Hand-over after the visit to the hire firm

The customer rents welding cells to fabrication shops, a few weeks at a time. Crews change, torches get driven into fixtures, and units come back dirty. They want a six-axis arc-welding robot arm on a pedestal, delivered as a set with wire feeder, torch, torch cleaner and power source. We would build 300 sets a year.

What they need:
- Reach 2000 mm from the turning axis to the wrist centre. Payload 15 kg, torch included, centred up to 120 mm in front of the tool flange and 60 mm off its axis.
- At least 150°/s on the three main axes and 300°/s on the three wrist axes. At least 300° of swing about the pedestal.
- Repeatability ±0.1 mm at the wrist.
- Welding at 350 A, 60% duty. Work lies on tables about 800 mm high.
- Two compressed-air lines for fixtures, available at the arm.
- IP54 for the body, IP67 for the wrist. Spatter and grinding dust are everywhere.
- The whole set under 550 kg, for their vans.
- Their fitters must change any motor on site without taking a link off the arm, and find the zero positions again after a crash without measuring equipment.

What it must fit:
- Their floor plates: four M24 anchors on a 502 mm square.
- Tools to ISO 9409-1-50-4-M6.
- Wire reels of 300 mm diameter and 15 kg, with a 50 mm bore.
- The separate control cabinet, with six servo drives on 380 V three-phase mains. Its leads end in heavy-duty plugs of sizes 16B and 10B.

On our side: we build robots and welding machinery in small series. Nothing about a metre long fits our milling machines; only the router takes it, and that makes light cuts. We cannot grind gear teeth.

---

**What the shoulder has to hold**

The worst static case is the arm straight out and level with 15 kg on it. I estimate 53 kg for the lower arm, 48 for elbow and feeder, 20 for the forearm and 5 for the wrist. About the shoulder axis J2 that makes (53 × 0.44 + 48 × 0.88 + 20 × 1.45 + 5 × 1.83 + 15 × 2.07) × 9.81 = 1.3 kN m. A 4.5 kW motor of 14.3 N m through a 125:1 cycloidal reducer gives 14.3 × 125 × 0.8 = 1430 N m. A 2.2 kW motor of 7.2 N m could be geared to 160:1 at most, because it stops at 4000 rpm and I need 150°/s. That gives 920 N m and fails. The larger motor's 20 N m brake holds 2500 N m at the joint.

J1 carries no weight, only inertia: about 220 kg m² stretched out, so 4 rad/s² takes 880 N m of its 1170. J3 holds (20 × 0.57 + 5 × 0.95 + 15 × 1.19) × 9.81 = 330 N m, against 585. At the wrist, 15 kg acts 242 mm ahead of J5 and 60 mm aside. That is 147 N × 0.249 m = 37 N m, against 51 on J5 and 99 on J4. J6 sees 9 N m of its 21.

**Serial arm, links and pedestal**

A parallel link would let the J3 drive sit at the shoulder. It would relieve J2 of (9 + 9.6) × 9.81 × 0.88 = 160 N m, but a parallelogram has dead points 180° apart and I want 225° at the elbow. J2 can carry the drive, so the arm is a plain chain.

The links are 882 mm, then 250 up and 920 forward, with the shoulder 165 mm ahead of J1. The pedestal lifts the base 400 mm. With the tool flange facing down and the wire on an 800 mm table, the wrist centre stands near 1375 mm, and the arm covers 1.92 m from J1. Bolted to the floor it would cover 1.75 m.

**Getting the cables through the turning base**

A motor on the J1 axis would push the harness outside, where a loop at 200 mm radius has to take up 1.2 m over the swing. I put the motor 114 mm off the axis instead. A 27-tooth pinion drives an 87-tooth gear on a hollow 36.75:1 reducer, 118:1 overall. The 60 mm tube in the middle passes the 38 mm trunk and two 20 mm bundles for the shoulder motors.

We cannot grind teeth, so this pair belongs ahead of the reducer. Its 0.12 mm of play becomes 0.12 / 87 / 36.75 × 2000 = 0.075 mm at the wrist.

At J2 and J3 the motors sit on the axes, so the trunk crosses outside the arm in free loops of 520 and 440 mm. It only bends there and never winds up. Its core is the 70 mm² welding lead: 350 A at 60% duty is 271 A effective, or 3.9 A/mm². Three 8 mm hoses go along, one for shielding gas and two for the user's air.

A full reel at the elbow would cost J2 another 130 N m, so the reel hangs on the turret. The feeder rides on the elbow, close to the torch.

**A wrist on one prong**

Wrist motors behind the elbow would need shafts running inside one another along the forearm, where I want the leads. The two 400 W motors weigh 1.6 kg each. Lying across the forearm they cost J3 only 19 N m, so they stay there, with both belts on one side. The J6 belt drives a cross shaft through the hollow J5 reducer, and mitre gears turn it toward the flange.

A fork would put a second arm where torch and cable must swing. A single 22 mm prong carries the J5 crossed-roller bearing. With J4 turned a quarter, 36 N m bends it flat. Counting only the metal outside the Ø112 recess, that is 36 000 / (52 × 22² / 6) = 9 MPa. Stiffness decides here, and the prong's deflection is still to be worked out.

The torch stands 104 mm off the J6 axis. Its 45° neck brings the wire back to that axis about 25 mm beyond the nozzle, so J6 turns the torch and leaves the arc in place.

**Iron below, aluminium above**

At 300 a year, sand castings suit these hollow bodies; dies of this size would stand idle. Cores form the rooms, walls draft at 1.5°, and only seats and faces are milled. Base and lower arm are cast iron. An aluminium arm of the same section would bend half as much again, and the iron one takes just 230 N m from J2. The turret is ductile iron, because its neck sees the reversing load. From the elbow outward the castings are A356.

The lower arm is too long for our mills. It is machined in light cuts on the router, with both reducer seats in one set-up so that J2 and J3 come out parallel. The pedestal is welded from S235 plate. Brackets and flat covers are laser-cut.

Twelve M12 screws on a 140 mm circle hold the arm to J2. At 65 kN each and 0.15 friction they pass 12 × 65 × 0.15 × 70 = 8200 N m, against a 4000 N m peak. Pilots centre the three large joints, and diamond pins clock them.

I buy the motors, reducers, belts, bearings, seals, feeder, torch, collision sensor, cleaner and power source.

**Building it and keeping it on hire**

The J1 reducer gets its gear on the bench, goes into the turret, and the turret goes on the base. Then come the shoulder drives, lower arm, elbow, forearm and wrist. The harness is pulled in last and closed in saddles.

The J1 motor lifts out with its pinion. For J2 and J3, a cap and an M12 plug in the arm's hub let a key through to the screw that holds the input gear. The harness crosses in front of both hubs, so a saddle is opened and the loop moved aside. The arm must be propped first, since the brake leaves with the motor. A makeshift prop can slip and drop the arm on the fitter, so the set needs a strut that bolts across J2 or J3, at whatever angle the motor failed, and holds well over the 1.3 kN m of the loaded arm, which leaves out the harness; its fixings have to be worked out. The other three motors sit on plates that slide 8 mm in to free the belt. That also parts the joint from its brake, so the torch must be rested on a table first. Reamed 4 mm holes on both sides of the joints J1 to J5 take two-pin gauges for the zeros, with pins 40 mm apart at J1, 38 at J2 and J3, 24 at J4 and 19 at J5; for J6 the torch and its sensor come off, and a gauge of its own sits on the tool dowel and one such hole.

**Check against the brief**

- Reach: met, 165 + 882 + √(920² + 250²) = 2000 mm. With 880 mm between its axes, the lower arm would miss it by 2 mm.
- Tables 800 mm high: met, out to 1.92 m with the tool flange facing down.
- Payload: met for static torque at every axis but J2. That one uses 1.3 of its 1.43 kN m before the harness is counted, so the harness has to be added to the sum, and a larger drive chosen if it passes 1.43. Then 15 kg at full stretch is to be tested, as is heating over a work cycle.
- Speed: met, at 170, 170 and 200°/s, then 350, 350 and 540°/s. The J2 motor turns 3550 rpm of 4000, the J4 and J5 motors 4670 of 6000.
- Swing: met, 340°.
- Repeatability: to be tested. The J1 gears alone use ±0.04 mm.
- Welding current: lead sized and inlet rated 400 A. Torch and power source are rated 350 A, but their makers must confirm the 60% duty. Heating inside the packed trunk is to be tested.
- Air lines: met, two at the elbow.
- IP54 and IP67: to be tested.
- Mass: met, 459 kg of 550 for the set, partly estimated.
- Motor change: missed until the strut's fixings are worked out. The arm has to be propped and, for J2 and J3, the harness moved aside.
- Zeros: missed until the gauges, which aren't in the model yet, are drawn and supplied with the set.
- Floor anchors, tool flange, reel, plugs and mains: met, with 26 mm holes on a 502 mm square, four M6 on a 50 mm circle, a 50 mm spindle, sizes 16B and 10B, and 307 V of the 380 for J2 at full speed.

Three weak spots stay open: the J4 bearing, the turn of J6 and the J1 stop. With 15 kg the J4 bearing sees an estimated 560 N m of the 580 it may run at, so the controller must set the ramps by load. That is too close for an estimate: it has to be reckoned again from weighed parts, and a larger J4 reducer fitted if it fails. With this torch fitted, J6 is held to 0–180°, where the torch clears the prong by only about 4 mm; the full turn needs another tool. The customer has yet to be asked whether half a turn is enough, and the gap must be checked against tolerances and a bent torch. The J1 stop is a 26 mm pin that bends at about 2800 N m, slightly below the drive's 2900 N m peak. It has to be replaced after a hard overrun. With the motor still driving, the arm would push past it and could strike someone. The pin must be thick enough to stop the arm even then. It stands 167 mm from J1, only 2 mm clear of the turret's 152 mm ring, so it has to move outward as it grows; diameter and place have to be worked out, with the load on base and reducer.

**A strut and a thicker pin**

The model that follows has neither yet. Both hold up its release, for the people near the arm and because casting patterns depend on them: that of the base on the pin, those of turret, lower arm and elbow on the strut's fixings.

design.py (build123d, millimetres) builds the pieces and their assembly, and ends with product, the parts list, where each made piece names the folder of its shop programs. Its other words: bodies: what moves as one, the first standing still; joins: how the copies of a body hold; joints: a tree, each at 0 in the pose drawn; couples: gears, screws, belts and cables; cables: drawn only; order: each copy with the way it comes from, and how far; show: about six seconds of the product at work; stands: false if it is held, hung or bolted down; mounted: what a wall, door or bench holds; beside: lies by the product; yearly: how many are made in a year; spec: the ratings, loads, sizes and flows of such a product; drives: what moves each axis; tools: tool points with their payload. Part 1 of 5:

FILE: design.py
"""Six-axis arc-welding robot, 2000 mm reach, 15 kg payload, with pedestal, feeder, torch, torch cleaner and power source."""

import math
from bisect import bisect
from functools import cache
from itertools import accumulate
from typing import NamedTuple

from build123d import *


class Holes(NamedTuple):
    """Like holes in a face that looks along way. Places are (y, z) on an X face, (x, z) on a Y face and (x, y) on a Z face."""
    way: str
    level: float
    at: list
    d: float
    depth: float
    kind: str = "through"  # through, blind, flat, tap, tap through, ream, ream through
    sink: tuple = ()  # counterbore: diameter, depth
    drilled: float = 0  # where the drill goes on past a thread


class Bore(NamedTuple):
    """A stepped seat. Each step is (diameter, depth), with a third number, the lead-in chamfer of its mouth, where it is a fit."""
    way: str
    level: float
    at: tuple
    steps: tuple


class Flange(NamedTuple):
    """A flange on the edge from start to end of a sheet that lies to the left of it. Its outline is (along the edge, out from the bend)."""
    start: tuple
    end: tuple
    angle: float
    outline: list
    holes: tuple = ()


class Servo(NamedTuple):
    name: str
    frame: float
    flange: float
    pilot: tuple  # diameter, height
    pcd: float
    screw: int
    shaft: tuple  # diameter, length, shoulder
    key: tuple  # width, height over the shaft, length
    ends: tuple  # of the stator housing, the brake housing and the encoder cap, behind the flange face
    cap: float
    plugs: tuple  # places behind the flange face
    plug: tuple  # diameter, height
    grams: int


class Reducer(NamedTuple):
    """Along its own z from the seat of the case toward the output."""
    name: str
    start: float
    steps: tuple  # of the case: diameter, end
    output: tuple  # diameter, end, start, bore
    shaft: tuple  # of the input: diameter, end
    case_ring: tuple  # bolt circle, count, screw
    out_ring: tuple  # bolt circle, count, screw, depth
    grams: tuple  # case, output, input


class Saddle(NamedTuple):
    """It presses a bundle, along x, on the face that it stands on."""
    size: tuple  # across the bundle, along it, high
    way: tuple  # wide, high
    screw: int
    pitch: float

    def screws(self):
        return [(0, -self.pitch / 2), (0, self.pitch / 2)]


def ring(pcd, count, start=None, at=(0, 0)):
    """Even places on a circle, straddling the first axis unless a start angle is given."""
    turns = [math.radians((180 / count if start is None else start) + 360 * k / count) for k in range(count)]
    return [(at[0] + pcd / 2 * math.cos(t), at[1] + pcd / 2 * math.sin(t)) for t in turns]


def grid(a, b, at=(0, 0)):
    return [(at[0] + i * a / 2, at[1] + k * b / 2) for i, k in ((1, 1), (-1, 1), (-1, -1), (1, -1))]


def swung(points, angle, at=(0, 0)):
    c, s = math.cos(math.radians(angle)), math.sin(math.radians(angle))
    return [(at[0] + p[0] * c - p[1] * s, at[1] + p[0] * s + p[1] * c, *p[2:]) for p in points]


def oblong(a0, a1, b0, b1, radius=0):
    return [(a0, b0, radius), (a1, b0, radius), (a1, b1, radius), (a0, b1, radius)]


def paired(points):
    return [(a, side * b) for a, b in points for side in (1, -1)]


WAYS = {"+X": (1, 0, 0), "-X": (-1, 0, 0), "+Y": (0, 1, 0), "-Y": (0, -1, 0), "+Z": (0, 0, 1), "-Z": (0, 0, -1)}
PITCH = {3: 0.5, 4: 0.7, 5: 0.8, 6: 1, 8: 1.25, 10: 1.5, 12: 1.75, 16: 2, 30: 2}
TAP_DRILL = {3: 2.5, 4: 3.3, 5: 4.2, 6: 5, 8: 6.8, 10: 8.5, 12: 10.2, 16: 14}
CLEAR = {3: 3.4, 4: 4.5, 5: 5.5, 6: 6.6, 8: 9, 10: 11, 12: 13.5, 16: 18, 24: 26}
HEAD = {3: 5.5, 4: 7, 5: 8.5, 6: 10, 8: 13, 10: 16, 12: 18}
DRAFT, LEAD, SLIP, RUN, TIGHT, GRIP = 1.5, 0.5, 0.04, 0.1, 0.09, 0.02  # degrees; lead-in chamfer; play of a pilot, of a running gap; press fit of a tube, of a bearing
DIAMOND_LAND, DIAMOND_FLANK, DIAMOND_PLAY = 0.2, 30, 0.03  # diamond pins: width of a land in diameters, degrees, play over the lands; they take up 0.075 either way between two centres
GASKET_T, SEATED = 1, 0.8  # flat rubber gaskets: as cut, and under their screws

# ---------------------------------------------------------------- axes
MOUNT_Z, SHOULDER_Y, SHOULDER_Z = 400, -165, 442
ARM, ELBOW_RISE, FOREARM, FLANGE_Z = 882, 250, 920, -122
ARM_LEAN, FOREARM_DIP, WRIST_BEND = 29, 12, 31  # lower arm back from upright, forearm below level, tool forward of square to the forearm
RANGES = {"J1": (-170, 170), "J2": (-70, 150), "J3": (-145, 80), "J4": (-190, 190), "J5": (-135, 135), "J6": (-360, 360)}  # from upright arm, square elbow, straight wrist
# The ranges are the bare robot's. With this torch on, the controller's interference zone keeps J6 from 0 to 180, where guard, body and clamp pass inside the prong at every angle of J5
POSE = {"J1": 0, "J2": -ARM_LEAN, "J3": ARM_LEAN + FOREARM_DIP, "J4": 0, "J5": 90 - WRIST_BEND, "J6": 0}
AXIS = (0, 0)
J2_AT, J4_AT = (SHOULDER_Y, SHOULDER_Z), (0, ELBOW_RISE)

# ---------------------------------------------------------------- bought drives; pilots, bolt circles and shafts are those of the 130, 80 and 60 servo frames, keys to DIN 6885
BIG = Servo("AC servo motor 130 frame 4.5 kW 14.3 Nm at 3000 rpm, 400 V, 4000 rpm at most, with 24 V brake of 20 Nm and absolute encoder", 130, 14, (110, 6), 145, 8, (22, 55, 8), (6, 2.5, 40), (145, 198, 242), 90, (85, 168, 226), (28, 32), 13000)
MID = Servo("AC servo motor 130 frame 2.2 kW 7.2 Nm at 3000 rpm, 400 V, 4000 rpm at most, with 24 V brake of 12 Nm and absolute encoder", 130, 14, (110, 6), 145, 8, (22, 55, 8), (6, 2.5, 40), (104, 136, 178), 90, (80, 158), (32, 36), 9000)
SMALL = Servo("AC servo motor 80 frame 750 W 2.4 Nm 400 V, 6000 rpm at most, with 24 V brake of 3.2 Nm and absolute encoder", 80, 8, (70, 3), 90, 6, (19, 35, 4), (6, 2.5, 26), (92, 128, 156), 68, (80, 142), (16, 12), 3400)
TINY = Servo("AC servo motor 60 frame 400 W 1.3 Nm 400 V, 6000 rpm at most, with 24 V brake of 1.5 Nm and absolute encoder", 60, 7, (50, 3), 70, 5, (14, 30, 4), (5, 2, 20), (68, 98, 120), 54, (56, 108), (14, 10), 1600)
RV1 = Reducer("hollow cycloidal reducer size 120C, 36.75:1", -10, ((199, 0), (250, 24), (199, 65)), (166, 73, -4, 73), (90, 28), (233, 12, 10), (135, 8, 12, 22), (8500, 9500, 1500))
RV2 = Reducer("cycloidal reducer size 160N, 125.21:1", -43, ((202, 0), (238, 24), (200, 55)), (170, 61, -35, 38.2), (38, 50), (222, 12, 10), (140, 12, 12, 22), (10000, 12000, 700))
RV3 = Reducer("cycloidal reducer size 60N, 102.17:1", -20, ((151, 0), (183, 20), (150, 45)), (125, 50, -14, 38.2), (38, 40), (168, 12, 8), (100, 8, 10, 21), (4000, 4900, 650))
SW4 = Reducer("hollow strain wave reducer size 32, 50:1, with crossed roller bearing", -14, ((110, 0), (142, 18)), (104, 40, 2, 36), (45, 36), (130, 8, 5), (84, 8, 6, 15), (1500, 1400, 450))
SW5 = Reducer("hollow strain wave reducer size 25, 50:1, with crossed roller bearing", -8, ((110, 0), (90, 13)), (80, 30, -4, 29), (44, 14), (100, 8, 4), (66, 6, 5, 13), (480, 950, 170))
SW6 = Reducer("strain wave reducer size 17, 50:1, with input shaft and crossed roller bearing", -22, ((54, 0), (84, 24)), (60, 26, 2, 0), (14, 14), (74, 8, 4), (46, 8, 4, 11), (520, 330, 70))
FACE_SEALS = {RV1: 110, RV2: 110, RV3: 70, SW5: 36}  # O-rings in the output faces, inside the screws
OUT_DOWEL, DOWELLED = (8, 24), (RV1, RV2, RV3)  # a diamond pin between two screws clocks a link on its reducer, whose pilot centres it
ZERO_HOLE = (4, 6)  # one each side of a joint: a two-pin gauge enters both with the arm upright, the elbow square and the wrist straight
J1_RATIO, J2_RATIO, J3_RATIO, WAVE_RATIO = 36.75, 125.21, 102.17, 50
MODULE, PINION_TEETH, GEAR_TEETH, BACKLASH = 2, 27, 87, 0.06
MITRE_MODULE, MITRE_TEETH, MITRE_BACK, MITRE_HUB, MITRE_BORE = 1.5, 20, 24, 24, 10
BELT_PITCH, BELT_LINE, BELT_BACK = 5, 0.57, 1.5  # HTD 5M
GROOVE_DEEP, GROOVE_WIDE, GROOVE_R = 2.16, (3.44, 3), (0.48, 1.55)  # groove H5M of ISO 13050: at its mouth and at its floor
J4_TEETH, J5_TEETH, J6_TEETH = (30, 48), (25, 40), (25, 25)
BELT_SLACK, BELT_TAKE_UP = 8, 1.5  # travel of a motor plate: in, where 7.5 lets a belt over the flange of the motor's pulley, and out
J4_WASHER, WRIST_WASHER = (5.3, 15, 2), (4.3, 12, 1.6)  # DIN 7349: they bridge the slots

# ---------------------------------------------------------------- saddles for the cables, and the brackets on which four of them stand
TRUNK_D, WELD_LEAD_D, TORCH_CABLE_D = 38, 16, 18
HARNESS_SADDLE = Saddle((64, 20, 41), (TRUNK_D, TRUNK_D), 6, 50)
LEAD_SADDLE = HARNESS_SADDLE._replace(size=(64, 20, 25), way=(38, 20))
TORCH_SADDLE = Saddle((44, 20, 24), (TORCH_CABLE_D, TORCH_CABLE_D), 4, 32)
CLAMP_T, CLAMP_WIDE, CLAMP_TOE, CLAMP_RISE, ELBOW_CLAMP_RISE = 5, 36, 10, 80, 118
CLAMP_FEET = [(-9, 0), (9, 0)]  # two screws under the harness hold a bracket's aim
CLAMP_BACK = TRUNK_D / 2 + CLAMP_T

# ---------------------------------------------------------------- pedestal
FOOT_SIDE, FOOT_T, FOOT_R, FOOT_HOLE = 560, 15, 30, 300
TOP_SIDE, TOP_T, TOP_R, TOP_HOLE = 364, 23, 22, 200
TOP_PLATE, TOP_LAND = 25, 210  # the plate is faced to TOP_T, but for a square under the hollow of the base
WALL_T, WALL_LOW, WALL_HIGH, WELD_GAP = 10, 195, 147, 0.3
WALL_RISE = MOUNT_Z - TOP_T - FOOT_T
WALL_TILT = math.degrees(math.atan((WALL_LOW - WALL_HIGH) / WALL_RISE))
ANCHORS, BASE_BOLTS = grid(502, 502), grid(308, 308)
FOOT_HOLES = Holes("+Z", FOOT_T, ANCHORS, CLEAR[24], FOOT_T)  # for the M24 anchors of the floor
TOP_TAPS = Holes("+Z", TOP_T, BASE_BOLTS, 16, TOP_T, "tap through")
BASE_DOWEL, BASE_DOWELS = (12, 30), [(165, -120), (-165, 120)]
TOP_DOWELS = Holes("+Z", TOP_T, BASE_DOWELS, BASE_DOWEL[0], TOP_T, "ream through")

# ---------------------------------------------------------------- base, from the mounting face
BASE_SIDE, BASE_R, BASE_FLANGE, BASE_RELIEF, PLINTH = 356, 26, 22, (210, 4), (96, 38)
DRUM_LOW, DRUM_HIGH, DRUM_TOP = 176, 160, 166
NECK_Y, NECK_TOP, NECK_HALF = 222, 160, 95
NECK_FLOOR, NECK_ROOM, TUNNEL, TUNNELS = 198, (66, 140), 44, [(-49, 55), (49, 55)]  # the room before the box (half width, top), and two square cable ways beside the stop pin
LEAD_WAYS = [(-8, 8), (8, -8)]  # in the second of them
DECK_UNDER, J1_OUT_Z, DECK_TOP = 72, 95, 100
J1_TUBE, J1_TUBE_BORE, J1_TUBE_TOP = 68, 60, 272
TUBE_NOSE, TUBE_GROOVE = (64, 14), (62.6, 9, 3)  # at each end, for a bush: diameter, length; diameter, place, width
J1_SEAL, J1_SEAL_Z = (65, 85, 8), 247  # it shuts the gear room on the cable tube
BUNDLES = ((-11, 0, TRUNK_D), (16, 11, LEAD_SADDLE.way[1]), (16, -11, LEAD_SADDLE.way[1]))  # place in the tube and diameter: up the arm, to the J1 motor, to the J2 motor
BOX_Z, BOX_SIZE, BOX_DEPTH, BOX_WALL, PLATE_T = 90, (180, 128), 80, 7, 4
BOX_SCREWS = grid(154, 102, (0, BOX_Z))
STOP_AT, STOP_D, STOP_FOOT, STOP_HIGH, STOP_SUNK, LUG_END = (0, 167), 26, 100, 96, 56, 180
POCKET_R, POCKET_FLOOR, POCKET_MOUTH, POCKET_WALL = (150, 185), (20, STOP_FOOT + 2), (78, 150), 13  # in which the pin stands free and bends: radii; half length and level of floor and mouth
STOP_COVER_T, LUG_HALF, LUG_BLEND = 6, 14, 8
EARTH_X, EARTH_Z = 163.5, 116
BASE_HOLES = Holes("+Z", BASE_FLANGE + 1, BASE_BOLTS, CLEAR[16], BASE_FLANGE + 1, sink=(34, 3))
BASE_SEAT = Bore("+Z", DECK_TOP, AXIS, ((RV1.output[0], DECK_TOP - J1_OUT_Z, LEAD), (100, DECK_TOP - J1_OUT_Z + 2), (J1_TUBE, DECK_TOP - DECK_UNDER + 1, LEAD)))
DECK_HOLES = Holes("-Z", DECK_UNDER, ring(*RV1.out_ring[:2]), CLEAR[12], J1_OUT_Z - DECK_UNDER)
DECK_DOWEL = Holes("+Z", J1_OUT_Z, ring(RV1.out_ring[0], 1, 0), OUT_DOWEL[0], 13, "ream")
FEET_DOWEL = Holes("-Z", 0, BASE_DOWELS[:1], BASE_DOWEL[0], 13, "ream")
DOWEL_TRAVEL, DOWEL_SLOT_TURN = 1, math.degrees(math.atan2(*BASE_DOWELS[0][::-1]))  # the second dowel only clocks the base, in a slot that points at the first
DRAIN_Z = (DECK_UNDER + J1_OUT_Z) / 2  # old grease leaves J1 under the reducer, through a rib of the deck
J1_SUMP, J1_GREASE_OUT = Holes("+Z", J1_OUT_Z - 2, [(-45, 0)], 8, 10, "flat"), Holes("-X", -170, [(0, DRAIN_Z)], 16, 22, "tap", drilled=126)
BASE_ZERO = Holes("-Y", -162, [(0, 150)], *ZERO_HOLE, "ream")
NECK_TAPS = Holes("+Y", NECK_Y, BOX_SCREWS, 6, 19, "tap")
STOP_SEAT = Bore("+Z", POCKET_FLOOR[1], STOP_AT, ((STOP_D + 4, POCKET_FLOOR[1] - STOP_FOOT), (STOP_D, POCKET_FLOOR[1] - STOP_FOOT + STOP_SUNK)))
STOP_VENT = Holes("-Z", BASE_RELIEF[1], [STOP_AT], 8, STOP_FOOT - STOP_SUNK - BASE_RELIEF[1])
EARTH_BOLT_TAP, EARTH_FLAT_Z = Holes("+X", EARTH_X, [(0, EARTH_Z)], 8, 17, "tap through"), EARTH_Z - 11
EARTH_TAP = Holes("+Y", NECK_Y, [(-74.5, BOX_Z)], 6, 11, "tap")  # in the milled, bare face, for the earth core of the power connector
BOX_EARTH_SPOT = Bore("+Z", BOX_DEPTH, (74.5, 0), ((16, 10),))
BOX_EARTH_TAP = Holes("+Z", BOX_DEPTH - BOX_EARTH_SPOT.steps[0][1], [BOX_EARTH_SPOT.at], 6, 11, "tap")
BOX_HOLES = Holes("+Z", BOX_DEPTH, grid(154, 102), CLEAR[6], BOX_DEPTH)
WELD_AT, WELD_THREAD, WELD_STUD = (14, 36), 30, 34  # the socket of the welding lead, in the far side of the box
WELD_PORT = Holes("-X", -BOX_SIZE[0] / 2, [WELD_AT], WELD_THREAD + 0.5, BOX_WALL, sink=(44, 2))
WELD_PEG = Holes("-X", WELD_PORT.level + WELD_PORT.sink[1], [(WELD_AT[0] + 19, WELD_AT[1])], 3.5, 3, "flat")  # it holds the socket against the twist of the plug
SOCKETS = {"Power": ((48, 0), 93, 103), "Signal": ((-3, -12), 73, 83)}  # heavy-duty housings 16B and 10B: place on the plate, length, screw pitch
AIR_PORTS, AIR_THREAD, USER_THREAD, PORT_SHANK = [(-42 + 27 * k, 45.5) for k in range(3)], 16, 20, 12  # bulkheads: M16 x 1 for 8 mm hose, M20 x 1.5 for the user line
BOARD_AT, BOARD_SIZE, BOARD_T, BOARD_LIFT = (-49, -2), (42, 76), 1.6, 10
BOARD_SCREWS, BOARD_PLUG, CELL_X = grid(34, 68), (0, -33), 9.5
SOCKET_SCREWS = [p for at, _, pitch in SOCKETS.values() for p in grid(32, pitch, at)]
PLATE_TAPS = [Holes("+Z", PLATE_T, SOCKET_SCREWS, 4, PLATE_T, "tap through"), Holes("+Z", PLATE_T, swung(BOARD_SCREWS, 0, BOARD_AT), 3, PLATE_T, "tap through")]
PLATE_PORTS = Holes("+Z", PLATE_T, AIR_PORTS, AIR_THREAD + 0.5, PLATE_T)

# ---------------------------------------------------------------- turret, from the mounting face
RING_R, RING_Z, RING_TOP = 152, J1_OUT_Z + RV1.output[1], 258
J1_MOTOR_TURN, J1_MOTOR_Z = 60, 278
J1_MOTOR_AT = swung([(MODULE * (PINION_TEETH + GEAR_TEETH) / 2, 0)], J1_MOTOR_TURN)[0]
GEAR_Z, GEAR_FACE, GEAR_BORE, J1_BEARING, J1_BEARING_Z = 206, 20, 80, (80, 100, 10), 236  # bearing 6816
J1_BALL, J1_BALL_PLAY = 5.5, 0.05
J1_BEARING_PLAY, J1_BEARING_FLOAT = 0.02, 0.5  # its inner ring turns, and is pressed on; its outer ring slides into an H7 seat, and floats there
GEAR_SCREWS = ring(105, 6)
BOSS_R, BOSS_NEAR, BOSS_FAR, DISH_R, DISH_X, J2_MOTOR_X, J2_SEAT_X = 135, 45, -81, 116, 27, 30, -45
TURRET_NECK = [(212, -140, 8, -100, 78, 2.4, 0), (250, -158, -28, -86, 78, 2.8, 0), (290, -200, -48, -60, 77, 3.5, 0), (330, -238, -52, -43, 76, 4.5, 0), (380, -268, -54, -41, 75, 5, 0), (430, -280, -54, -41, 75, 5, 0)]
TURRET_ROOM = [(222, -124, -58, -62, 56, 2.6, 0), (250, -138, -58, -26, 58, 3, 0), (285, -174, -66, -12, 58, 3.5, 0), (345, -215, -70, -10, 58, 4, 0)]  # it leaves a wall round the seat of the gear bearing and under the hollow of the J2 motor
MOTOR_PAD = [(200, 26, 146, -100, 14, 2.6, 0), (222, 18, 166, -126, 24, 2.8, 0), (250, 12, 186, -144, 32, 3.2, 0), (J1_MOTOR_Z, 12, 186, -144, 32, 3.2, 0)]
BRACKET_PAD_X, BRACKET_PAD, BRACKET_X, BRACKET_T = -162, (-62, 64, 200, 264), -232, 5
BRACKET_SCREWS = [(-48, 214), (10, 214), (-48, 250), (10, 250)]
J1_SEAT = Bore("-Z", RING_Z, AXIS, ((RV1.steps[0][0], 12, LEAD),))
J1_BEARING_SEAT = Bore("-Z", J1_BEARING_Z, AXIS, ((J1_BEARING[1] + J1_BEARING_PLAY, J1_BEARING[2] + J1_BEARING_FLOAT, LEAD), (92, J1_SEAL_Z - J1_BEARING_Z), (J1_SEAL[1], J1_SEAL_Z + J1_SEAL[2] - J1_BEARING_Z, LEAD), (74, 46)))
J1_MOTOR_SEAT = Bore("+Z", J1_MOTOR_Z, J1_MOTOR_AT, ((BIG.pilot[0], 8, LEAD), (66, 77)))
J1_TAPS = Holes("-Z", RING_Z, ring(*RV1.case_ring[:2]), 10, 19, "tap")
J1_MOTOR_TAPS = Holes("+Z", J1_MOTOR_Z, ring(BIG.pcd, 4, 45 + J1_MOTOR_TURN, J1_MOTOR_AT), 8, 18, "tap")
J2_SEAT = Bore("-X", BOSS_FAR, J2_AT, ((241, J2_SEAT_X - BOSS_FAR), (RV2.steps[0][0], 83, LEAD)))
J2_MOTOR_SEAT = Bore("+X", J2_MOTOR_X, J2_AT, ((BIG.pilot[0], 28, LEAD),))
J2_TAPS = Holes("-X", J2_SEAT_X, ring(*RV2.case_ring[:2], at=J2_AT), 10, 19, "tap")
J2_MOTOR_TAPS = Holes("+X", J2_MOTOR_X, ring(BIG.pcd, 4, at=J2_AT), 8, 18, "tap")
TURRET_CLAMP_AT, TURRET_CLAMP_Z, TURRET_CLAMP_TURN = (-82, 26), 259, 150
LEAD_CLAMP_AT, LEAD_CLAMP_Z, LEAD_CLAMP_TURN = (108, -22), 248, -15  # for the leads of the J1 and J2 motors
TURRET_CLAMP_SPOT, LEAD_CLAMP_SPOT = (Bore("+Z", z + 8, at, ((62, 8),)) for at, z in ((TURRET_CLAMP_AT, TURRET_CLAMP_Z), (LEAD_CLAMP_AT, LEAD_CLAMP_Z)))
TURRET_CLAMP_TAPS = Holes("+Z", TURRET_CLAMP_Z, swung(CLAMP_FEET, TURRET_CLAMP_TURN, TURRET_CLAMP_AT), 6, 9, "tap")
LEAD_CLAMP_TAPS = Holes("+Z", LEAD_CLAMP_Z, swung(CLAMP_FEET, LEAD_CLAMP_TURN, LEAD_CLAMP_AT), 6, 9, "tap")
J1_GREASE_IN, J1_VENT = Holes("+X", RING_R, [(0, 209)], 8, 23, "tap through"), Holes("+Z", 253, [(-60, 80)], 8, 21, "tap through")
J2_GREASE_IN = Holes("+X", J2_MOTOR_X, [(SHOULDER_Y - 40, SHOULDER_Z - 75)], 8, J2_MOTOR_SEAT.steps[0][1], "tap through")
BRACKET_TAPS = Holes("-X", BRACKET_PAD_X, BRACKET_SCREWS, 8, 18, "tap")
TURRET_ZEROS = [Holes("-Y", -LUG_END, [(0, 190)], *ZERO_HOLE, "ream"), Holes("-Y", SHOULDER_Y - 133, [(-66, SHOULDER_Z)], *ZERO_HOLE, "ream")]
SADDLE, SADDLE_SCREWS = HARNESS_SADDLE.size, HARNESS_SADDLE.screws()
TURRET_SADDLE_AT, TURRET_SADDLE_TURN = (-14, 322), 150  # it aims the harness across the J2 axis
SPOOL_AT, CONDUIT_SCREWS, CONDUIT_TOP, CONDUIT_AT = (150, 440), [(200, 545), (236, 578)], 614, (BRACKET_X - 37, 250)
BRACKET_EYES = Holes("+Z", BRACKET_T, [(304, 606), (-66, 210)], 8, BRACKET_T)
BRACKET_OUTLINE = [(-76, 200, 4), (30, 200, 20), (200, 290, 60), (284, 395, 120), (296, 460, 150), (281, 532, 10), (332, 597, 4), (291, 638, 4), (262, 611), (151, 517), (40, 420, 40), (-76, 278, 20)]

# ---------------------------------------------------------------- lower arm, from the J2 axis
ARM_IN, ARM_PART, ARM_WALL, HUB_LOW, HUB_HIGH = -84, -116, 9, 120, 102
ARM_ROWS = [(z, y0, y1, -ARM_IN + 1, out, 6, -ARM_PART) for z, y0, y1, out in ((-HUB_LOW, -HUB_LOW, HUB_LOW, 156), (60, -128, 112, 180), (170, -130, 66, 186), (270, -136, 38, 180), (390, -141, 16, 172), (540, -139, 15, 165), (670, -129, 34, 159), (790, -112, 80, 156), (ARM + HUB_HIGH, -HUB_HIGH, HUB_HIGH, 156))]
J2_OUT_X, J3_SEAT_X = J2_SEAT_X - RV2.output[1], -46
J3_OUT_X, ARM_WEB = J3_SEAT_X - RV3.output[1], 22
HUBS = {"low": ((0, 0), -158, 170, 192), "high": ((0, ARM), -159, 130, 158)}  # place, outer face, pocket, cap
CAP_T, ARM_WINDOWS, WINDOW = 3, (235, 660), (84, 44)  # the windows carry the core
ARM_SEATS = [Bore("+X", ARM_IN, AXIS, ((206, 18), (RV2.output[0], ARM_IN - J2_OUT_X, LEAD))), Bore("+X", ARM_IN, (0, ARM), ((156, 9), (RV3.output[0], ARM_IN - J3_OUT_X, LEAD)))]
ARM_HOLES = [Holes("-X", J2_OUT_X - ARM_WEB - 2, ring(*RV2.out_ring[:2]), CLEAR[12], ARM_WEB + 2, sink=(20, 2)), Holes("-X", J3_OUT_X - ARM_WEB - 2, ring(*RV3.out_ring[:2], at=(0, ARM)), CLEAR[10], ARM_WEB + 2, sink=(18, 2))]
HUB_PORTS = [Holes("-X", holes.level, [hub[0]], 12, holes.depth, "tap through") for hub, holes in zip(HUBS.values(), ARM_HOLES)]  # grease outlets, through which a key frees the motor from its input gear
CAP_SEAT = Bore("-X", -190, AXIS, ((HUBS["low"][3] + 5, 190 + HUBS["low"][1]),))
CAP_TAPS = {k: Holes("-X", face, ring((pocket + cap) / 2 + 1, 4, at=at), 5, 11, "tap") for k, (at, face, pocket, cap) in HUBS.items()}
ARM_DOWELS = [Holes("+X", x, ring(g.out_ring[0], 1, 0, hub[0]), OUT_DOWEL[0], 13, "ream") for x, g, hub in zip((J2_OUT_X, J3_OUT_X), (RV2, RV3), HUBS.values())]
ARM_ZEROS = [Holes("-Y", -125, [(-104, 0)], ZERO_HOLE[0], ZERO_HOLE[1] + 2, "ream"), Holes("+Y", HUB_HIGH + 1, [(-104, ARM)], ZERO_HOLE[0], ZERO_HOLE[1] + 2, "ream")]
HARNESS_Y, ARM_PAD_X, ARM_SADDLES = -30, -182, (300, 600)  # the harness climbs the outer face
SADDLE_TAPS = Holes("-X", ARM_PAD_X, [(HARNESS_Y + across, z) for z in ARM_SADDLES for _, across in SADDLE_SCREWS], 6, 14, "tap")
ARM_EARTH_TAP = Holes("-X", ARM_PAD_X, [(HARNESS_Y - 24, ARM_SADDLES[0] + 22)], 6, 11, "tap")
ARM_PADS = [(HARNESS_Y - SADDLE[0] / 2 - 1, HARNESS_Y + SADDLE[0] / 2 + 1, z - 12, z + up) for z, up in zip(ARM_SADDLES, (32, 12))]
GUARD_T, GUARD_HALF, GUARD_OVER, GUARD_DEEP = 2, 35, 18, (37, 53)  # the cover over the harness

# ---------------------------------------------------------------- elbow, from the J3 axis
ELBOW_R, ELBOW_FACE, J3_MOTOR_X = 106, 8, 50
BARREL_R, BARREL_FRONT, BARREL_REAR, J4_SEAT_Y, PAD_TOP = 91, -241, -70, -185, 360
CASE_TURN, J4_BELT, CASE_FRONT, CASE_REAR, J4_PLATE_Y, J4_PLATE_T = 22.5, 166.9, -134, -72, -137, 8  # belt 530-5M
J4_BELT_Y, J4_BELT_WIDTH, J4_PULLEY_WAY = -127, 15, 62
J4_SEAL, SEAL_RING = (125, 150, 12), (117, 16)  # the seal runs on a hardened ring: bore, length
J4_MOTOR_AT = swung([(0, -J4_BELT)], CASE_TURN, J4_AT)[0]
J4_PLATE_SCREWS, J4_SLOT = [(0, 56), (-30, -50), (30, -50)], 5.8
J4_PLATE_OUTLINE = [(-44, -66, 8), (44, -66, 8), (44, 41, 4), (0, 69, 12), (-44, 41, 4)]
ELBOW_WEB = [(-100, -14), (-166, 50, 200), (-225, 93, 150), (-272, 114, 8), (-272, 148, 8), (-236, 150), (-236, 232), (-76, 232), (-76, 150, 60), (-20, 98), (0, 0)]
ELBOW_POCKET = [(-116, 28, 8), (-160, 68, 60), (-219, 107, 60), (-256, 124, 5), (-256, 136, 5), (-90, 150, 8), (-66, 104, 8)]
SHELF_SCREWS, EYE_AT = [(-18, -97), (8, -97), (-18, -80)], (34, -88)
J3_SEAT = Bore("-X", BOSS_FAR, AXIS, ((186, J3_SEAT_X - BOSS_FAR), (RV3.steps[0][0], 58, LEAD)))
J3_MOTOR_SEAT = Bore("+X", J3_MOTOR_X, AXIS, ((MID.pilot[0], J3_MOTOR_X + 4, LEAD),))
J4_SEAT = Bore("-Y", BARREL_FRONT, J4_AT, ((J4_SEAL[1], J4_SEAL[2], LEAD), (144, J4_SEAT_Y - BARREL_FRONT), (SW4.steps[0][0], 76, LEAD)))
ELBOW_CLAMP_SPOT = Bore("-X", -78, (-60, 118), ((56, 2),))  # it stands in line with the arm at the middle of the range of J3
ELBOW_CLAMP_TURN = math.degrees(math.atan2(*ELBOW_CLAMP_SPOT.at[::-1]))
ELBOW_CLAMP_TAPS = Holes("-X", ELBOW_CLAMP_SPOT.level + 2, swung(CLAMP_FEET, ELBOW_CLAMP_TURN, ELBOW_CLAMP_SPOT.at), 6, 17, "tap")
BELT_CAP = (62, 8)  # over the window through which the J4 belt is hooked on and seen
BELT_WINDOW = Bore("+Y", CASE_REAR, swung([(0, 25)], CASE_TURN, J4_MOTOR_AT)[0], ((BELT_CAP[0] + 8, 3), (BELT_CAP[0], 3 + BELT_CAP[1], LEAD), (BELT_CAP[0] - 6, 15)))
ELBOW_ZEROS = [Holes("+Y", 104.5, [(-66, 0)], *ZERO_HOLE, "ream"), Holes("+Z", PAD_TOP - 1, [(0, -226)], *ZERO_HOLE, "ream")]
J3_TAPS = Holes("-X", J3_SEAT_X, ring(*RV3.case_ring[:2]), 8, 18, "tap")
J3_MOTOR_TAPS = Holes("+X", J3_MOTOR_X, ring(MID.pcd, 4), 8, 18, "tap")
J3_GREASE_IN = Holes("-Z", -67, [(30, 0)], 8, 13, "tap through")
J4_TAPS = Holes("-Y", J4_SEAT_Y, ring(*SW4.case_ring[:2], at=J4_AT), 5, 14, "tap")
J4_PLATE_TAPS = Holes("-Y", J4_PLATE_Y, swung(J4_PLATE_SCREWS, CASE_TURN, J4_MOTOR_AT), 5, 12, "tap")
BELT_COVER_D, BELT_COVER_T, J4_TUBE, J4_TUBE_BORE = 176, 4, 35, 30
BELT_COVER_TAPS = Holes("+Y", BARREL_REAR, ring(156, 6, at=J4_AT), 5, 10, "tap")
SHELF_TAPS = [Holes("+Z", PAD_TOP, SHELF_SCREWS, 8, 15, "tap"), Holes("+Z", PAD_TOP, [EYE_AT], 12, 18, "tap")]
SHELF_T, SHELF_NEAR, SHELF_FAR, SHELF_REAR = 5, 126, -32, 242
SHELF_HOLES = Holes("+Z", SHELF_T, SHELF_SCREWS, CLEAR[8], SHELF_T)
USER_PORT = Holes("+Z", SHELF_T, [(-15, -46)], USER_THREAD + 0.5, SHELF_T)
SHELF_PORTS = Holes("+Z", SHELF_T, [(-15, -14), (18, -46), (18, -14)], AIR_THREAD + 0.5, SHELF_T)  # gas, then two air lines
SHELF_CLAMP_AT, GLAND_AT, GLAND_THREAD = (-12, 28), (62, 44), 25  # the welding lead rises through the gland into the feeder
SHELF_CLAMP_TAPS = Holes("+Z", SHELF_T, swung(CLAMP_FEET, 0, SHELF_CLAMP_AT), 6, SHELF_T, "tap through")
GLAND_PORT = Holes("+Z", SHELF_T, [GLAND_AT], GLAND_THREAD + 0.5, SHELF_T)
FEEDER_AT, FEEDER_SCREWS = (54, 10), grid(84, 150, (66, 118))

# ---------------------------------------------------------------- forearm, from the wrist centre
ROOT_REAR, ROOT_FRONT, ROOT_WEB, ROOT_MOUTH = FOREARM + BARREL_FRONT - 1, 565, 672, 98
ROOT_BACK_WALL = 20  # it carries the forearm's moment in to the neck on the J4 reducer
J4_OUT_Y = FOREARM + J4_SEAT_Y - SW4.output[1]
SEAM_X, SEAT_X, PRONG_X, END_R, BEAM_H, WAIST_R = 66, 58, 44, 82, 68, 400  # the J5 reducer and the wrist motors are sunk to SEAT_X
BOX_FAR, BOX_FRONT, BOX_H, COLLAR_Y, COLLAR_R, COLLAR_EDGE, FAR_FACE = -66, 262, 66, 525, 89, 1.5, -68
PRONG_ROOT_R, FRONT_WALL, FRONT_WALL_R = 6, 16, 8  # the prong is blended into the front wall of the motor box, which spreads its moment; that wall and its inside radius
J5_MOTOR_Y, J6_MOTOR_Y, WRIST_PLATE_T, WRIST_BELT_WIDTH = 318.5, 400, 5, 9  # belts 800-5M and 925-5M
J5_BELT_X, J6_BELT_X, PULLEY_FACE = 69.5, 84, 11
WRIST_PLATE_SCREWS, WRIST_SLOT = [(-24, 42), (16, 42), (-4, -42)], 4.5
COVER_X, COVER_SPLIT, COVER_GAP, COVER_SEAT_X, COVER_FACE = SEAM_X + SEATED, 245, 1.6, 78, 103
COVER_OUTSIDE = [(COVER_X, END_R, BEAM_H, 564), (76, 80.5, 65.5, 563.5), (87, 76, 58.5, 562), (97, 68, 46, 554), (COVER_FACE, 61, 37, 542)]  # level, end radius, half height, rear end
COVER_BOSS, COVER_NOTCH = 8.5, 10
COVER_INSIDE = [(COVER_X - 3, 77.5, 63.5, 559), (75, 76, 61, 558.5), (85, 72, 54.5, 557), (94, 64.5, 43, 550), (98.5, 59, 36, 541)]
FRONT_COVER_SCREWS, REAR_COVER_SCREWS = paired([(-50, 53), (105, 60), (228, 60)]), paired([(264, 60), (392, 60), (510, 60)])
MOTOR_WINDOW, FAR_COVER, FAR_COVER_T = oblong(278, 448, -33, 33, 8), oblong(272, 460, -46, 46, 12), 6
TORCH_SADDLES_Y = (296, 436)  # they hold the torch cable on the motor cover
TORCH_SADDLE_TAPS = Holes("+Z", FAR_COVER_T, [p for y in TORCH_SADDLES_Y for p in swung(TORCH_SADDLE.screws(), 0, (y, 0))], TORCH_SADDLE.screw, FAR_COVER_T, "tap through")
PRONG_BEVEL = [(22, 30), (47, 70)]  # on the inner edges of the prong, where the torch clamp comes by at the ends of J5
USER_PADS, USER_PAD_X, ROOT_PAD = ((322, 366, 76), (392, 440, 73)), (-58, -32), (568, 600, 109)  # for the user's fittings: front, rear, top
USER_PAD_TAPS = [Holes("+Z", top, [(sum(USER_PAD_X) / 2, y) for y in (y0 + 10, y1 - 10)], 5, 9, "tap") for y0, y1, top in USER_PADS]
ROOT_PAD_TAPS = Holes("+Z", ROOT_PAD[2], [(x, sum(ROOT_PAD[:2]) / 2) for x in (-10, 10)], 6, 12, "tap")
MOTOR_BAY = oblong(272, 500, -52, 52, 10)
ROOT_SCREWS = paired([(-21, 77), (21, 77), (-77, 21)])
ROOT_SEAT_Y, COLLAR_DOWEL, COLLAR_DOWELS = 543, (8, 20), paired([(0, 77)])  # a dowel places the forearm on its root, and a diamond pin clocks it
COLLAR_BORE, COLLAR_GRIP, WRIST_WAYS = 92, (540, 554), [(12, 34), (5, 22), (-5, 22), (-12, 34)]  # the grommet in the collar
WRIST_LEADS = {"J5 motor": 7.5, "J6 motor": 7.5, "J6 encoder": 5.5, "J5 encoder": 5.5}
ROOT_SEAT = Bore("+Y", J4_OUT_Y + 4, AXIS, ((SW4.output[0], 4, LEAD), (J4_TUBE, 27)))
ROOT_HOLES = Holes("-Y", ROOT_WEB, ring(*SW4.out_ring[:2]), CLEAR[6], J4_OUT_Y - ROOT_WEB)
ROOT_TAPS = Holes("-Y", ROOT_FRONT, ROOT_SCREWS, 6, 15, "tap")
COLLAR_HOLES = Holes("+Y", ROOT_FRONT, ROOT_SCREWS, CLEAR[6], ROOT_FRONT - ROOT_SEAT_Y)
ROOT_DOWEL, FOREARM_DOWEL = (Holes(way, ROOT_FRONT, COLLAR_DOWELS, COLLAR_DOWEL[0], depth, "ream") for way, depth in (("-Y", 10), ("+Y", 11)))
ROOT_ZERO, FOREARM_ZERO = Holes("+Z", BARREL_R, [(0, ROOT_REAR - 8)], *ZERO_HOLE, "ream"), Holes("+Z", END_R, [(51, 0)], *ZERO_HOLE, "ream")
J5_SEAT = Bore("+X", SEAM_X, AXIS, ((SW5.steps[0][0] + 2, SEAM_X - SEAT_X), (SW5.steps[1][0], SEAM_X - PRONG_X, LEAD)))
J5_TAPS = Holes("+X", SEAT_X, ring(*SW5.case_ring[:2]), 4, 9.5, "tap")
WRIST_PLATE_TAPS = Holes("+X", SEAT_X, [p for y in (J5_MOTOR_Y, J6_MOTOR_Y) for p in swung(WRIST_PLATE_SCREWS, 0, (y, 0))], 4, 10, "tap through")
COVER_TAPS = Holes("+X", SEAM_X, FRONT_COVER_SCREWS + REAR_COVER_SCREWS, 4, 9, "tap")
FAR_TAPS = Holes("-X", FAR_FACE, paired([(282, 39.5), (366, 39.5), (450, 39.5)]), 4, 8.5, "tap")
FAR_HOLES = Holes("+Z", FAR_COVER_T, FAR_TAPS.at, CLEAR[4], FAR_COVER_T)
COVER_HOLES = {k: Holes("-X", COVER_X, at, CLEAR[4], COVER_SEAT_X - COVER_X) for k, at in (("front", FRONT_COVER_SCREWS), ("rear", REAR_COVER_SCREWS))}
PLUG_HOLE = Holes("+X", COVER_FACE, [AXIS], 14, 4.5)

# ---------------------------------------------------------------- wrist and tool, from the wrist centre
WRIST_NEAR, WRIST_FAR, WRIST_HALF, WRIST_UNDER, WRIST_HUB, HUB_BACK, WRIST_SCREW_X = 42, -48, 52, -84, 55, 14, 21
J5_OUT_X = SEAT_X - SW5.output[1]
SLEEVE_D, SLEEVE_FLANGE, SLEEVE_END, SHAFT_BEARING = 28, (42, 3), 81, (12, 24, 6)  # bearing 6901
WRIST_CORD, WRIST_GLAND = 1.5, (46, 1.2)  # an O-ring round the sleeve's flange shuts the room of the mitre gears on the J5 output; its recess: diameter, depth
WRIST_HUB_SEAT = Bore("+X", WRIST_NEAR, AXIS, ((SW5.output[0], WRIST_NEAR - J5_OUT_X, LEAD), (WRIST_GLAND[0], WRIST_NEAR - J5_OUT_X + WRIST_GLAND[1]), (SLEEVE_FLANGE[0], WRIST_NEAR - J5_OUT_X + SLEEVE_FLANGE[1]), (36, 40)))
J6_SEAT = Bore("-Z", WRIST_UNDER, AXIS, ((SW6.steps[0][0], 23, LEAD),))
WRIST_HOLES = Holes("-X", WRIST_FAR - 2, ring(*SW5.out_ring[:2]), CLEAR[5], J5_OUT_X - WRIST_FAR + 2, sink=(10, WRIST_SCREW_X - WRIST_FAR + 2))
J6_TAPS = Holes("-Z", WRIST_UNDER, ring(*SW6.case_ring[:2]), 4, 12, "tap")
SHAFT_SEAL = (15, 21, 3)  # it keeps the grease of the mitre gears from the belts
WRIST_GREASE = Holes("+Y", WRIST_HALF, [(0, -32), (0, -52)], 8, 35, "tap through")  # in and out
WRIST_ZERO = Holes("-Y", -WRIST_HUB - 1, [(32, 0), (0, WRIST_UNDER + 8)], ZERO_HOLE[0], ZERO_HOLE[1] + 1, "ream")  # for J5, and for the gauge of J6, which sits on the tool dowel
FLANGE_D, FLANGE_T, FLANGE_RECESS, FLANGE_PCD = 63, 12, (31.5, 6), 50  # ISO 9409-1-50-4-M6
TOOL_DOWEL_TURN, TOOL_PIN = 45, (6, 11, 15)  # a diamond pin: diameter, shank, head
TOOL_SCREWS, TOOL_DOWEL = ring(FLANGE_PCD, 4, 0), ring(FLANGE_PCD, 1, TOOL_DOWEL_TURN)
FLANGE_HOLES = [Holes("-Z", 0, ring(*SW6.out_ring[:2]), CLEAR[4], FLANGE_T, sink=(8, 4.5)), Holes("-Z", 0, TOOL_SCREWS, 6, FLANGE_T, "tap through"), Holes("-Z", 0, TOOL_DOWEL, 6, FLANGE_T, "ream through")]
ADAPTER_D, ADAPTER_T, ADAPTER_TURNS = 64, 16, (135, 225, 315)
ADAPTER_HOLES = [Holes("-Z", 0, TOOL_SCREWS, CLEAR[6], ADAPTER_T, sink=(11, 7)), Holes("-Z", 0, TOOL_DOWEL, 6, ADAPTER_T, "ream through")]
SENSOR_D, SENSOR_TOP, SENSOR_BOOT, SENSOR_NECK, HOLDER_Z = 76, -111, -163, -186, -202
TORCH_Y, TORCH_D, HOLDER_T, CLAMP_HALF, CLAMP_GAP, CLAMP_EAR = -104, 38, 24, 36, 1, 14
HOLDER_SCREWS, CLAMP_SCREWS = grid(22, 22), [(-29, HOLDER_T / 2), (29, HOLDER_T / 2)]
HOLDER_HOLES = Holes("-Z", 0, HOLDER_SCREWS, CLEAR[5], HOLDER_T, sink=(10, 6))
HOLDER_TAPS = Holes("-Y", TORCH_Y + CLAMP_GAP / 2, CLAMP_SCREWS, 6, 14, "tap")
HOLDER_DOWEL, TORCH_PIN = (4, 16), (5, 12)  # a dowel and a diamond pin set the holder on the sensor, and a pin the torch's height and turn
HOLDER_DOWELS = Holes("-Z", 0, [(0, -16), (0, 16)], HOLDER_DOWEL[0], HOLDER_T, "ream through")
TORCH_PIN_HOLE = Holes("-Y", TORCH_Y + TORCH_D / 2 - 1, [(0, HOLDER_T / 2)], TORCH_PIN[0], 9, "ream")
CLAMP_HOLES = Holes("-Y", -CLAMP_GAP / 2 - CLAMP_EAR, CLAMP_SCREWS, CLEAR[6], CLAMP_EAR)
NECK_CORNER, NECK_BEND, NECK_R, NOZZLE_END = -471, 45, 80, 122

# ---------------------------------------------------------------- torch cleaner and power source
STATION_AT, POST_FOOT, POST_SIDE, POST_WALL, TABLE_Z, STATION_T = (-863, -411), 200, 75, 5, 664, 8
POST_ANCHORS, CLEANER_SCREWS = grid(164, 164), grid(70, 142, (-50, 0))
TRAY_T, TRAY_Z, TRAY_HIGH, TRAY_HALF, TRAY_FLOOR, TRAY_SLOPE = 1.5, 578, 94, 110, 68, 45
TRAY_SCREWS = [(-18, 646), (18, 646)]
POST_TAPS = Holes("+X", POST_SIDE / 2, [(y, z - STATION_T) for y, z in TRAY_SCREWS], 5, POST_WALL, "tap through")
FILTER_TAPS = Holes("-Y", -POST_SIDE / 2, [(0, 552), (0, 580)], 5, POST_WALL, "tap through")
TABLE_TAPS = Holes("+Z", STATION_T, CLEANER_SCREWS, 8, STATION_T, "tap through")
SOURCE_AT, SOURCE_HALF, SOURCE_LONG, SOURCE_HIGH, SOURCE_FRONT, SOURCE_PLINTH = (901, -402), 131, 631, 563, 18, 12
SOURCE_HANDLES, SOURCE_SEAM = (80, 535), 512
SOURCE_SCREWS = [(y, z) for y in (26, 613) for z in (36, 160, 216, 341, 484)] + [(333, 36), (333, 216)]


# ================================================================ shapes that many pieces use
def spot(way, level, at=AXIS):
    return {"X": (level, at[0], at[1]), "Y": (at[0], level, at[1]), "Z": (at[0], at[1], level)}[way[1]]


def facing(way, level, at=AXIS):
    """The plane at that place whose z looks along way."""
    return Plane(spot(way, level, at), x_dir=(0, 1, 0) if way[1] == "X" else (1, 0, 0), z_dir=WAYS[way])


def shape(way, level, corners):
    """A flat outline that looks along way; a third number rounds a corner."""
    points, turns = [Vector(spot(way, level, c)) for c in corners], []
    for k, (p, c) in enumerate(zip(points, corners)):
        if len(c) > 2 and c[2]:
            a, b = (points[k - 1] - p).normalized(), (points[(k + 1) % len(points)] - p).normalized()
            half = math.acos(a.dot(b)) / 2
            turns.append((p + a * (c[2] / math.tan(half)), p + (a + b).normalized() * (c[2] / math.sin(half) - c[2]), p + b * (c[2] / math.tan(half))))
        else:
            turns.append((p,))
    edges = []
    for turn, after in zip(turns, turns[1:] + turns[:1]):
        if len(turn) > 1:
            edges.append(Edge.make_three_point_arc(*turn))
        if (after[0] - turn[-1]).length > 1e-6:
            edges.append(Edge.make_line(turn[-1], after[0]))
    face = Face(Wire(edges))
    return face if face.normal_at().dot(Vector(WAYS[way])) > 0 else -face


def disc(way, level, d, at=AXIS):
    return Face(Wire.make_circle(d / 2, facing(way, level, at)))


def half_section(points):
    """(radius, z) corners, to revolve about z."""
    return shape("+Y", 0, points)

def spun(points, way="+Z", level=0, at=AXIS):
    """A round body from (radius, height) corners, heights along way."""
    return facing(way, level, at).location * Solid.revolve(half_section(points), 360, Axis.Z)


def rod(way, level, d, length, at=AXIS):
    return Solid.make_cylinder(d / 2, length, facing(way, level, at))


def prism(way, level, corners, length):
    return Solid.extrude(shape(way, level, corners), Vector(WAYS[way]) * length)


def drafted(axis, parting, corners, up, down, edge=0):
    """A block on the parting whose sides draw both ways, with its outer edges rounded."""
    with BuildPart() as block:
        for way, high in (("+" + axis, up), ("-" + axis, down)):
            if high:
                extrude(shape(way, parting, corners), high, taper=DRAFT)
        if edge:
            ends = block.edges().group_by(Axis((0, 0, 0), WAYS["+" + axis]))
            fillet((ends[-1] if up else []) + (ends[0] if down else []), edge)
    return block.part


def drill_depth(holes):
    if holes.kind == "tap":
        return holes.drilled or holes.depth + 3 * PITCH[holes.d]
    return holes.depth + (1 + 0.3 * holes.d) * (holes.kind == "ream")


def cutters(feature):
    """What a Holes or a Bore takes away."""
    if isinstance(feature, Bore):
        points, top = [(0, 0)], 0
        for d, depth, *lead in feature.steps:
            points += [(d / 2 + lead[0], -top), (d / 2, -top - lead[0])] if lead else [(d / 2, -top)]
            points, top = points + [(d / 2, -depth)], depth
        return [spun(points + [(0, -top)], feature.way, feature.level, feature.at)]
    r, end = feature.d / 2, drill_depth(feature)
    points = [(0, 0), (feature.sink[0] / 2, 0), (feature.sink[0] / 2, -feature.sink[1]), (r, -feature.sink[1])] if feature.sink else [(0, 0), (r, 0)]
    points += [(r, -feature.depth), *[(TAP_DRILL[feature.d] / 2, -z) for z in (feature.depth, end)]] if feature.kind == "tap" else [(r, -end)]
    tip = 0.6 * points[-1][0] * bool(feature.drilled)
    return [spun(points + [(0, -end - tip)], feature.way, feature.level, at) for at in feature.at]


def machine(*features):
    """Cuts seats and holes into the piece that is being built."""
    for feature in features:
        add(cutters(feature), mode=Mode.SUBTRACT)


def threads(*features, male=False):
    return [{"male": male, "d": h.d, "pitch": PITCH[h.d], "from": spot(h.way, h.level, at), "to": list(Vector(spot(h.way, h.level, at)) - Vector(WAYS[h.way]) * h.depth)} for h in features for at in h.at]


def cross_section(x, y0, y1, z0, z1, n, mid, slope, side):
    """The outline across X at x: y0 to y1 wide at height mid, z0 to z1 high. n: 2 an ellipse, 3 full, 6 nearly square; (above, below) if they differ. Both halves lean in from mid by slope, the draft."""
    y, half, edges = (y0 + y1) / 2, (y1 - y0) / 2, []
    for high, power in zip((z1 - mid, z0 - mid), n if isinstance(n, tuple) else (n, n)):
        if abs(high) < 1e-6:
            edges.append(Edge.make_line((x, y1, mid), (x, y0, mid)))
            continue
        lean = min(slope * abs(high), 0.6 * half)
        turns = [k * math.pi / 400 for k in range(401)]
        rise = [abs(math.sin(t)) ** (2 / power) if 0 < k < 400 else 0 for k, t in enumerate(turns)]
        fine = [Vector(x, y + (half - lean * r) * math.copysign(abs(math.cos(t)) ** (2 / power), math.cos(t)), mid + high * r) for t, r in zip(turns, rise)]
        run = [0, *accumulate((b - a).length for a, b in zip(fine, fine[1:]))]
        spots = [(bisect(run, s := run[-1] * k / 12) - 1, s) for k in range(1, 12)]
        points = [fine[0], *(fine[i] + (fine[i + 1] - fine[i]) * ((s - run[i]) / (run[i + 1] - run[i])) for i, s in spots), fine[-1]]
        ways = [Vector(0, -lean, way * high).normalized() * (run[-1] / 12) for way in (1, -1)]
        edges.append(Edge.make_spline(points, ways, parameters=list(range(13)), scale=False))
    return Wire([edges[side < 0], Edge.make_line((x, y0, mid), (x, y1, mid))] if side else edges)


def rounded(s, depth, how):
    """Rows that close the end s over depth: a "dome", a barrel about "y" or "z" (which narrows at its tip, for draft), or "flat" with an edge of that radius."""
    x, y0, y1, z0, z1, n, mid = s
    y, out = (y0 + y1) / 2, []
    for f in (0.12, 0.2, 0.3, 0.4, 0.5, 0.6, 0.7, 0.8, 0.87, 0.93, 0.97, 0.99, 1):
        fy, fz = {"dome": (f, f), "y": (1, f), "z": (f, 1 - (1 - f) ** 4 * 1.3), "flat": (1, 1)}[how]
        edge = abs(depth) * (1 - f) * (how == "flat")
        out.append((x + depth * (1 - math.sqrt(1 - f * f)), y + (y0 - y) * fy + edge, y + (y1 - y) * fy - edge, mid + (z0 - mid) * fz + edge, mid + (z1 - mid) * fz - edge, n, mid))
    return out


def even(rows):
    """Rows at even steps, on curves that pass through the given ones and never overshoot them: a loft through uneven sections bulges."""
    flat = [(*r[:5], *(r[5] if isinstance(r[5], tuple) else (r[5], r[5])), r[6]) for r in rows]
    steps = [math.hypot(b[0] - a[0], max(abs(v - u) for u, v in zip(a[1:5], b[1:5]))) for a, b in zip(flat, flat[1:])]
    rates = [[(v - u) / h for u, v in zip(a, b)] for a, b, h in zip(flat, flat[1:], steps)]
    slopes = [rates[0], *([2 * p * q / (p + q) if p * q > 0 else 0 for p, q in zip(a, b)] for a, b in zip(rates, rates[1:])), rates[-1]]
    out, count = [], min(max(round(sum(steps) / 15), 20), 40)
    for i in range(count):
        s, k = i * sum(steps) / (count - 1), 0
        while k < len(steps) - 1 and s > steps[k]:
            s, k = s - steps[k], k + 1
        t, h = s / steps[k], steps[k]
        r = [(1 + 2 * t) * (1 - t) ** 2 * a + t * (1 - t) ** 2 * h * p + t * t * (3 - 2 * t) * b + t * t * (t - 1) * h * q for a, b, p, q in zip(flat[k], flat[k + 1], slopes[k], slopes[k + 1])]
        out.append((*r[:5], (r[5], r[6]), r[7]))
    return out


def laid(rows, wall, start, end, past):
    rows = [(*r[:5], r[5] if len(r) > 5 else 2.5, r[6] if len(r) > 6 else (r[3] + r[4]) / 2) for r in rows]
    if wall:
        slope = lambda k, i: (rows[min(k + 1, len(rows) - 1)][i] - rows[max(k - 1, 0)][i]) / (rows[min(k + 1, len(rows) - 1)][0] - rows[max(k - 1, 0)][0])
        rows = [(r[0], *(r[i] + wall * math.hypot(1, slope(k, i)) * (1 if i % 2 else -1) for i in range(1, 5)), *r[5:]) for k, r in enumerate(rows)]
    for way, how in ((1, start), (-1, end)):
        first, rest = (rows[0], rows[1:]) if way > 0 else (rows[-1], rows[-2::-1])
        first = (first[0] + way * (wall if how else -past * bool(wall)), *first[1:])
        rows = ((rounded(first, way * max(how[0] - wall, 1), how[1]) if how else [first]) + rest)[::way]
    return even(rows)


def body(rows, wall=0.0, start=None, end=None, side=0, past=1.0, draft=1.5, at=Plane.XY):
    """A smooth solid along X through rows (x, y0, y1, z0, z1, n, mid); n and mid may be left off; mid = z0 (a flat bottom) is for solid bodies with square or dome ends only.
    start, end: (depth, "dome", "y", "z" or "flat") closes that end inside the first or last x, round or with an edge radius, and the next row lies further in than depth; None cuts it square and leaves it open.
    With wall: the room inside, which runs past an open end. side: 1 or -1 gives only what lies above or below mid; a room then reaches 1 past it, so that a half shell is the one less the other. at: where X, Y and Z lie."""
    rows = [(*r[:6], r[6] - side * bool(wall)) for r in laid(rows, wall, start, end, past)]
    near = [(rows[max(k - 1, 0)], rows[min(k + 1, len(rows) - 1)]) for k in range(len(rows))]
    steep = [min(math.hypot(1, max(abs(b[1] - a[1]), abs(b[2] - a[2])) / (b[0] - a[0])), 4) for a, b in near]
    return Solid.make_loft([at * cross_section(*r, math.tan(math.radians(draft)) * s, side) for r, s in zip(rows, steep)])


UPRIGHT = Plane((0, 0, 0), x_dir=(0, 0, 1), z_dir=(-1, 0, 0))  # rows along z, across y, high along -x


def flange_plane(flange, t, r):
    """Where the flat part of a flange lies: x along its edge, y out from the bend, z through the sheet."""
    start, along = Vector(*flange.start), (Vector(*flange.end) - Vector(*flange.start)).normalized()
    hinge = Axis(start + Vector(0, 0, t + r if flange.angle > 0 else -r), -along)
    swing = Location(hinge.position) * Location((0, 0, 0), hinge.direction, flange.angle) * Location(-hinge.position)
    return hinge, swing * Plane(start + Vector(0, 0, t), x_dir=along, z_dir=(0, 0, -1)).location


def folded(corners, t, r, flanges):
    """A sheet on z = 0 with its flanges; a positive angle folds up."""
    with BuildPart() as sheet:
        extrude(shape("+Z", 0, corners), t)
        for flange in flanges:
            hinge, place = flange_plane(flange, t, r)
            edge = Face(Wire.make_polygon([(*flange.start, 0), (*flange.end, 0), (*flange.end, t), (*flange.start, t)]))
            revolve(edge, hinge if flange.angle > 0 else Axis(hinge.position, -hinge.direction), abs(flange.angle))
            extrude(place * shape("+Z", 0, flange.outline), t)
            for a, b, d in flange.holes:
                add(place * rod("+Z", 0, d, t, (a, b)), mode=Mode.SUBTRACT)
    return sheet.part


def gear_outline(teeth, z):
    """Involute teeth at 20 degrees, a gap on +x."""
    pitch, angle = MODULE * teeth / 2, math.radians(20)
    base, tip, root = pitch * math.cos(angle), pitch + MODULE, pitch - 1.25 * MODULE
    involute = lambda r: math.tan(a := math.acos(min(base / r, 1))) - a
    half = lambda r: (math.pi * MODULE / 2 - BACKLASH) / 2 / pitch + involute(pitch) - involute(r)
    low = root + 0.6
    flank, edges = [low + (tip - low) * k / 4 for k in range(5)], []
    at = lambda r, t: Vector(r * math.cos(t), r * math.sin(t), z)
    for k in range(teeth):
        middle, step = 2 * math.pi * (k + 0.5) / teeth, 2 * math.pi / teeth
        rise, fall = [at(r, middle - half(r)) for r in flank], [at(r, middle + half(r)) for r in flank[::-1]]
        edges += [Edge.make_spline(rise), Edge.make_three_point_arc(rise[-1], at(tip, middle), fall[0]), Edge.make_spline(fall)]
        edges.append(Edge.make_three_point_arc(fall[-1], at(root, middle + step / 2), at(low, middle + step - half(low))))
    return Face(Wire(edges))


# ================================================================ pedestal
def make_pedestal_foot():
    with BuildPart() as foot:
        with BuildSketch():
            RectangleRounded(FOOT_SIDE, FOOT_SIDE, FOOT_R)
            Circle(FOOT_HOLE / 2, mode=Mode.SUBTRACT)
        extrude(amount=FOOT_T)
        machine(FOOT_HOLES)
    return foot.part


def make_pedestal_side():
    """Four alike, each butting on the inner face of the one before."""
    tilt = math.radians(WALL_TILT)
    long, low = (WALL_RISE - WALL_T * math.sin(tilt)) / math.cos(tilt), WALL_LOW - WALL_T
    high = low - long * math.sin(tilt)
    with BuildPart() as side:
        extrude(shape("+Z", 0, [(WELD_GAP - low, 0), (low + WALL_T, 0), (high + WALL_T, long), (WELD_GAP - high, long)]), WALL_T)
    return side.part


def make_pedestal_top():
    with BuildPart() as top:
        with BuildSketch():
            RectangleRounded(TOP_SIDE, TOP_SIDE, TOP_R)
            Circle(TOP_HOLE / 2, mode=Mode.SUBTRACT)
        extrude(amount=TOP_PLATE)
        with BuildSketch(Plane.XY.offset(TOP_T)):
            Rectangle(TOP_SIDE, TOP_SIDE)
            Rectangle(TOP_LAND, TOP_LAND, mode=Mode.SUBTRACT)
        extrude(amount=TOP_PLATE - TOP_T, mode=Mode.SUBTRACT)
        machine(TOP_TAPS, TOP_DOWELS)
    return top.part


# ================================================================ base
def stop_pocket():
    """An arc about J1, whose ends slope as the stop pin lies when it is bent."""
    (inner, outer), (toe, floor), (half, mouth), top = POCKET_R, POCKET_FLOOR, POCKET_MOUTH, DRUM_TOP + 6
    with BuildPart() as pocket:
        revolve(half_section([(inner, floor, 2), (outer, floor, 2), (outer + 2, top), (inner - 2, top)]), Axis.Z)
        extrude(shape("+Y", 0, [(-toe, floor - 1), (toe, floor - 1), (half, mouth), (half + 1, top), (-half - 1, top), (-half, mouth)]), NECK_Y, mode=Mode.INTERSECT)
    return pocket.part
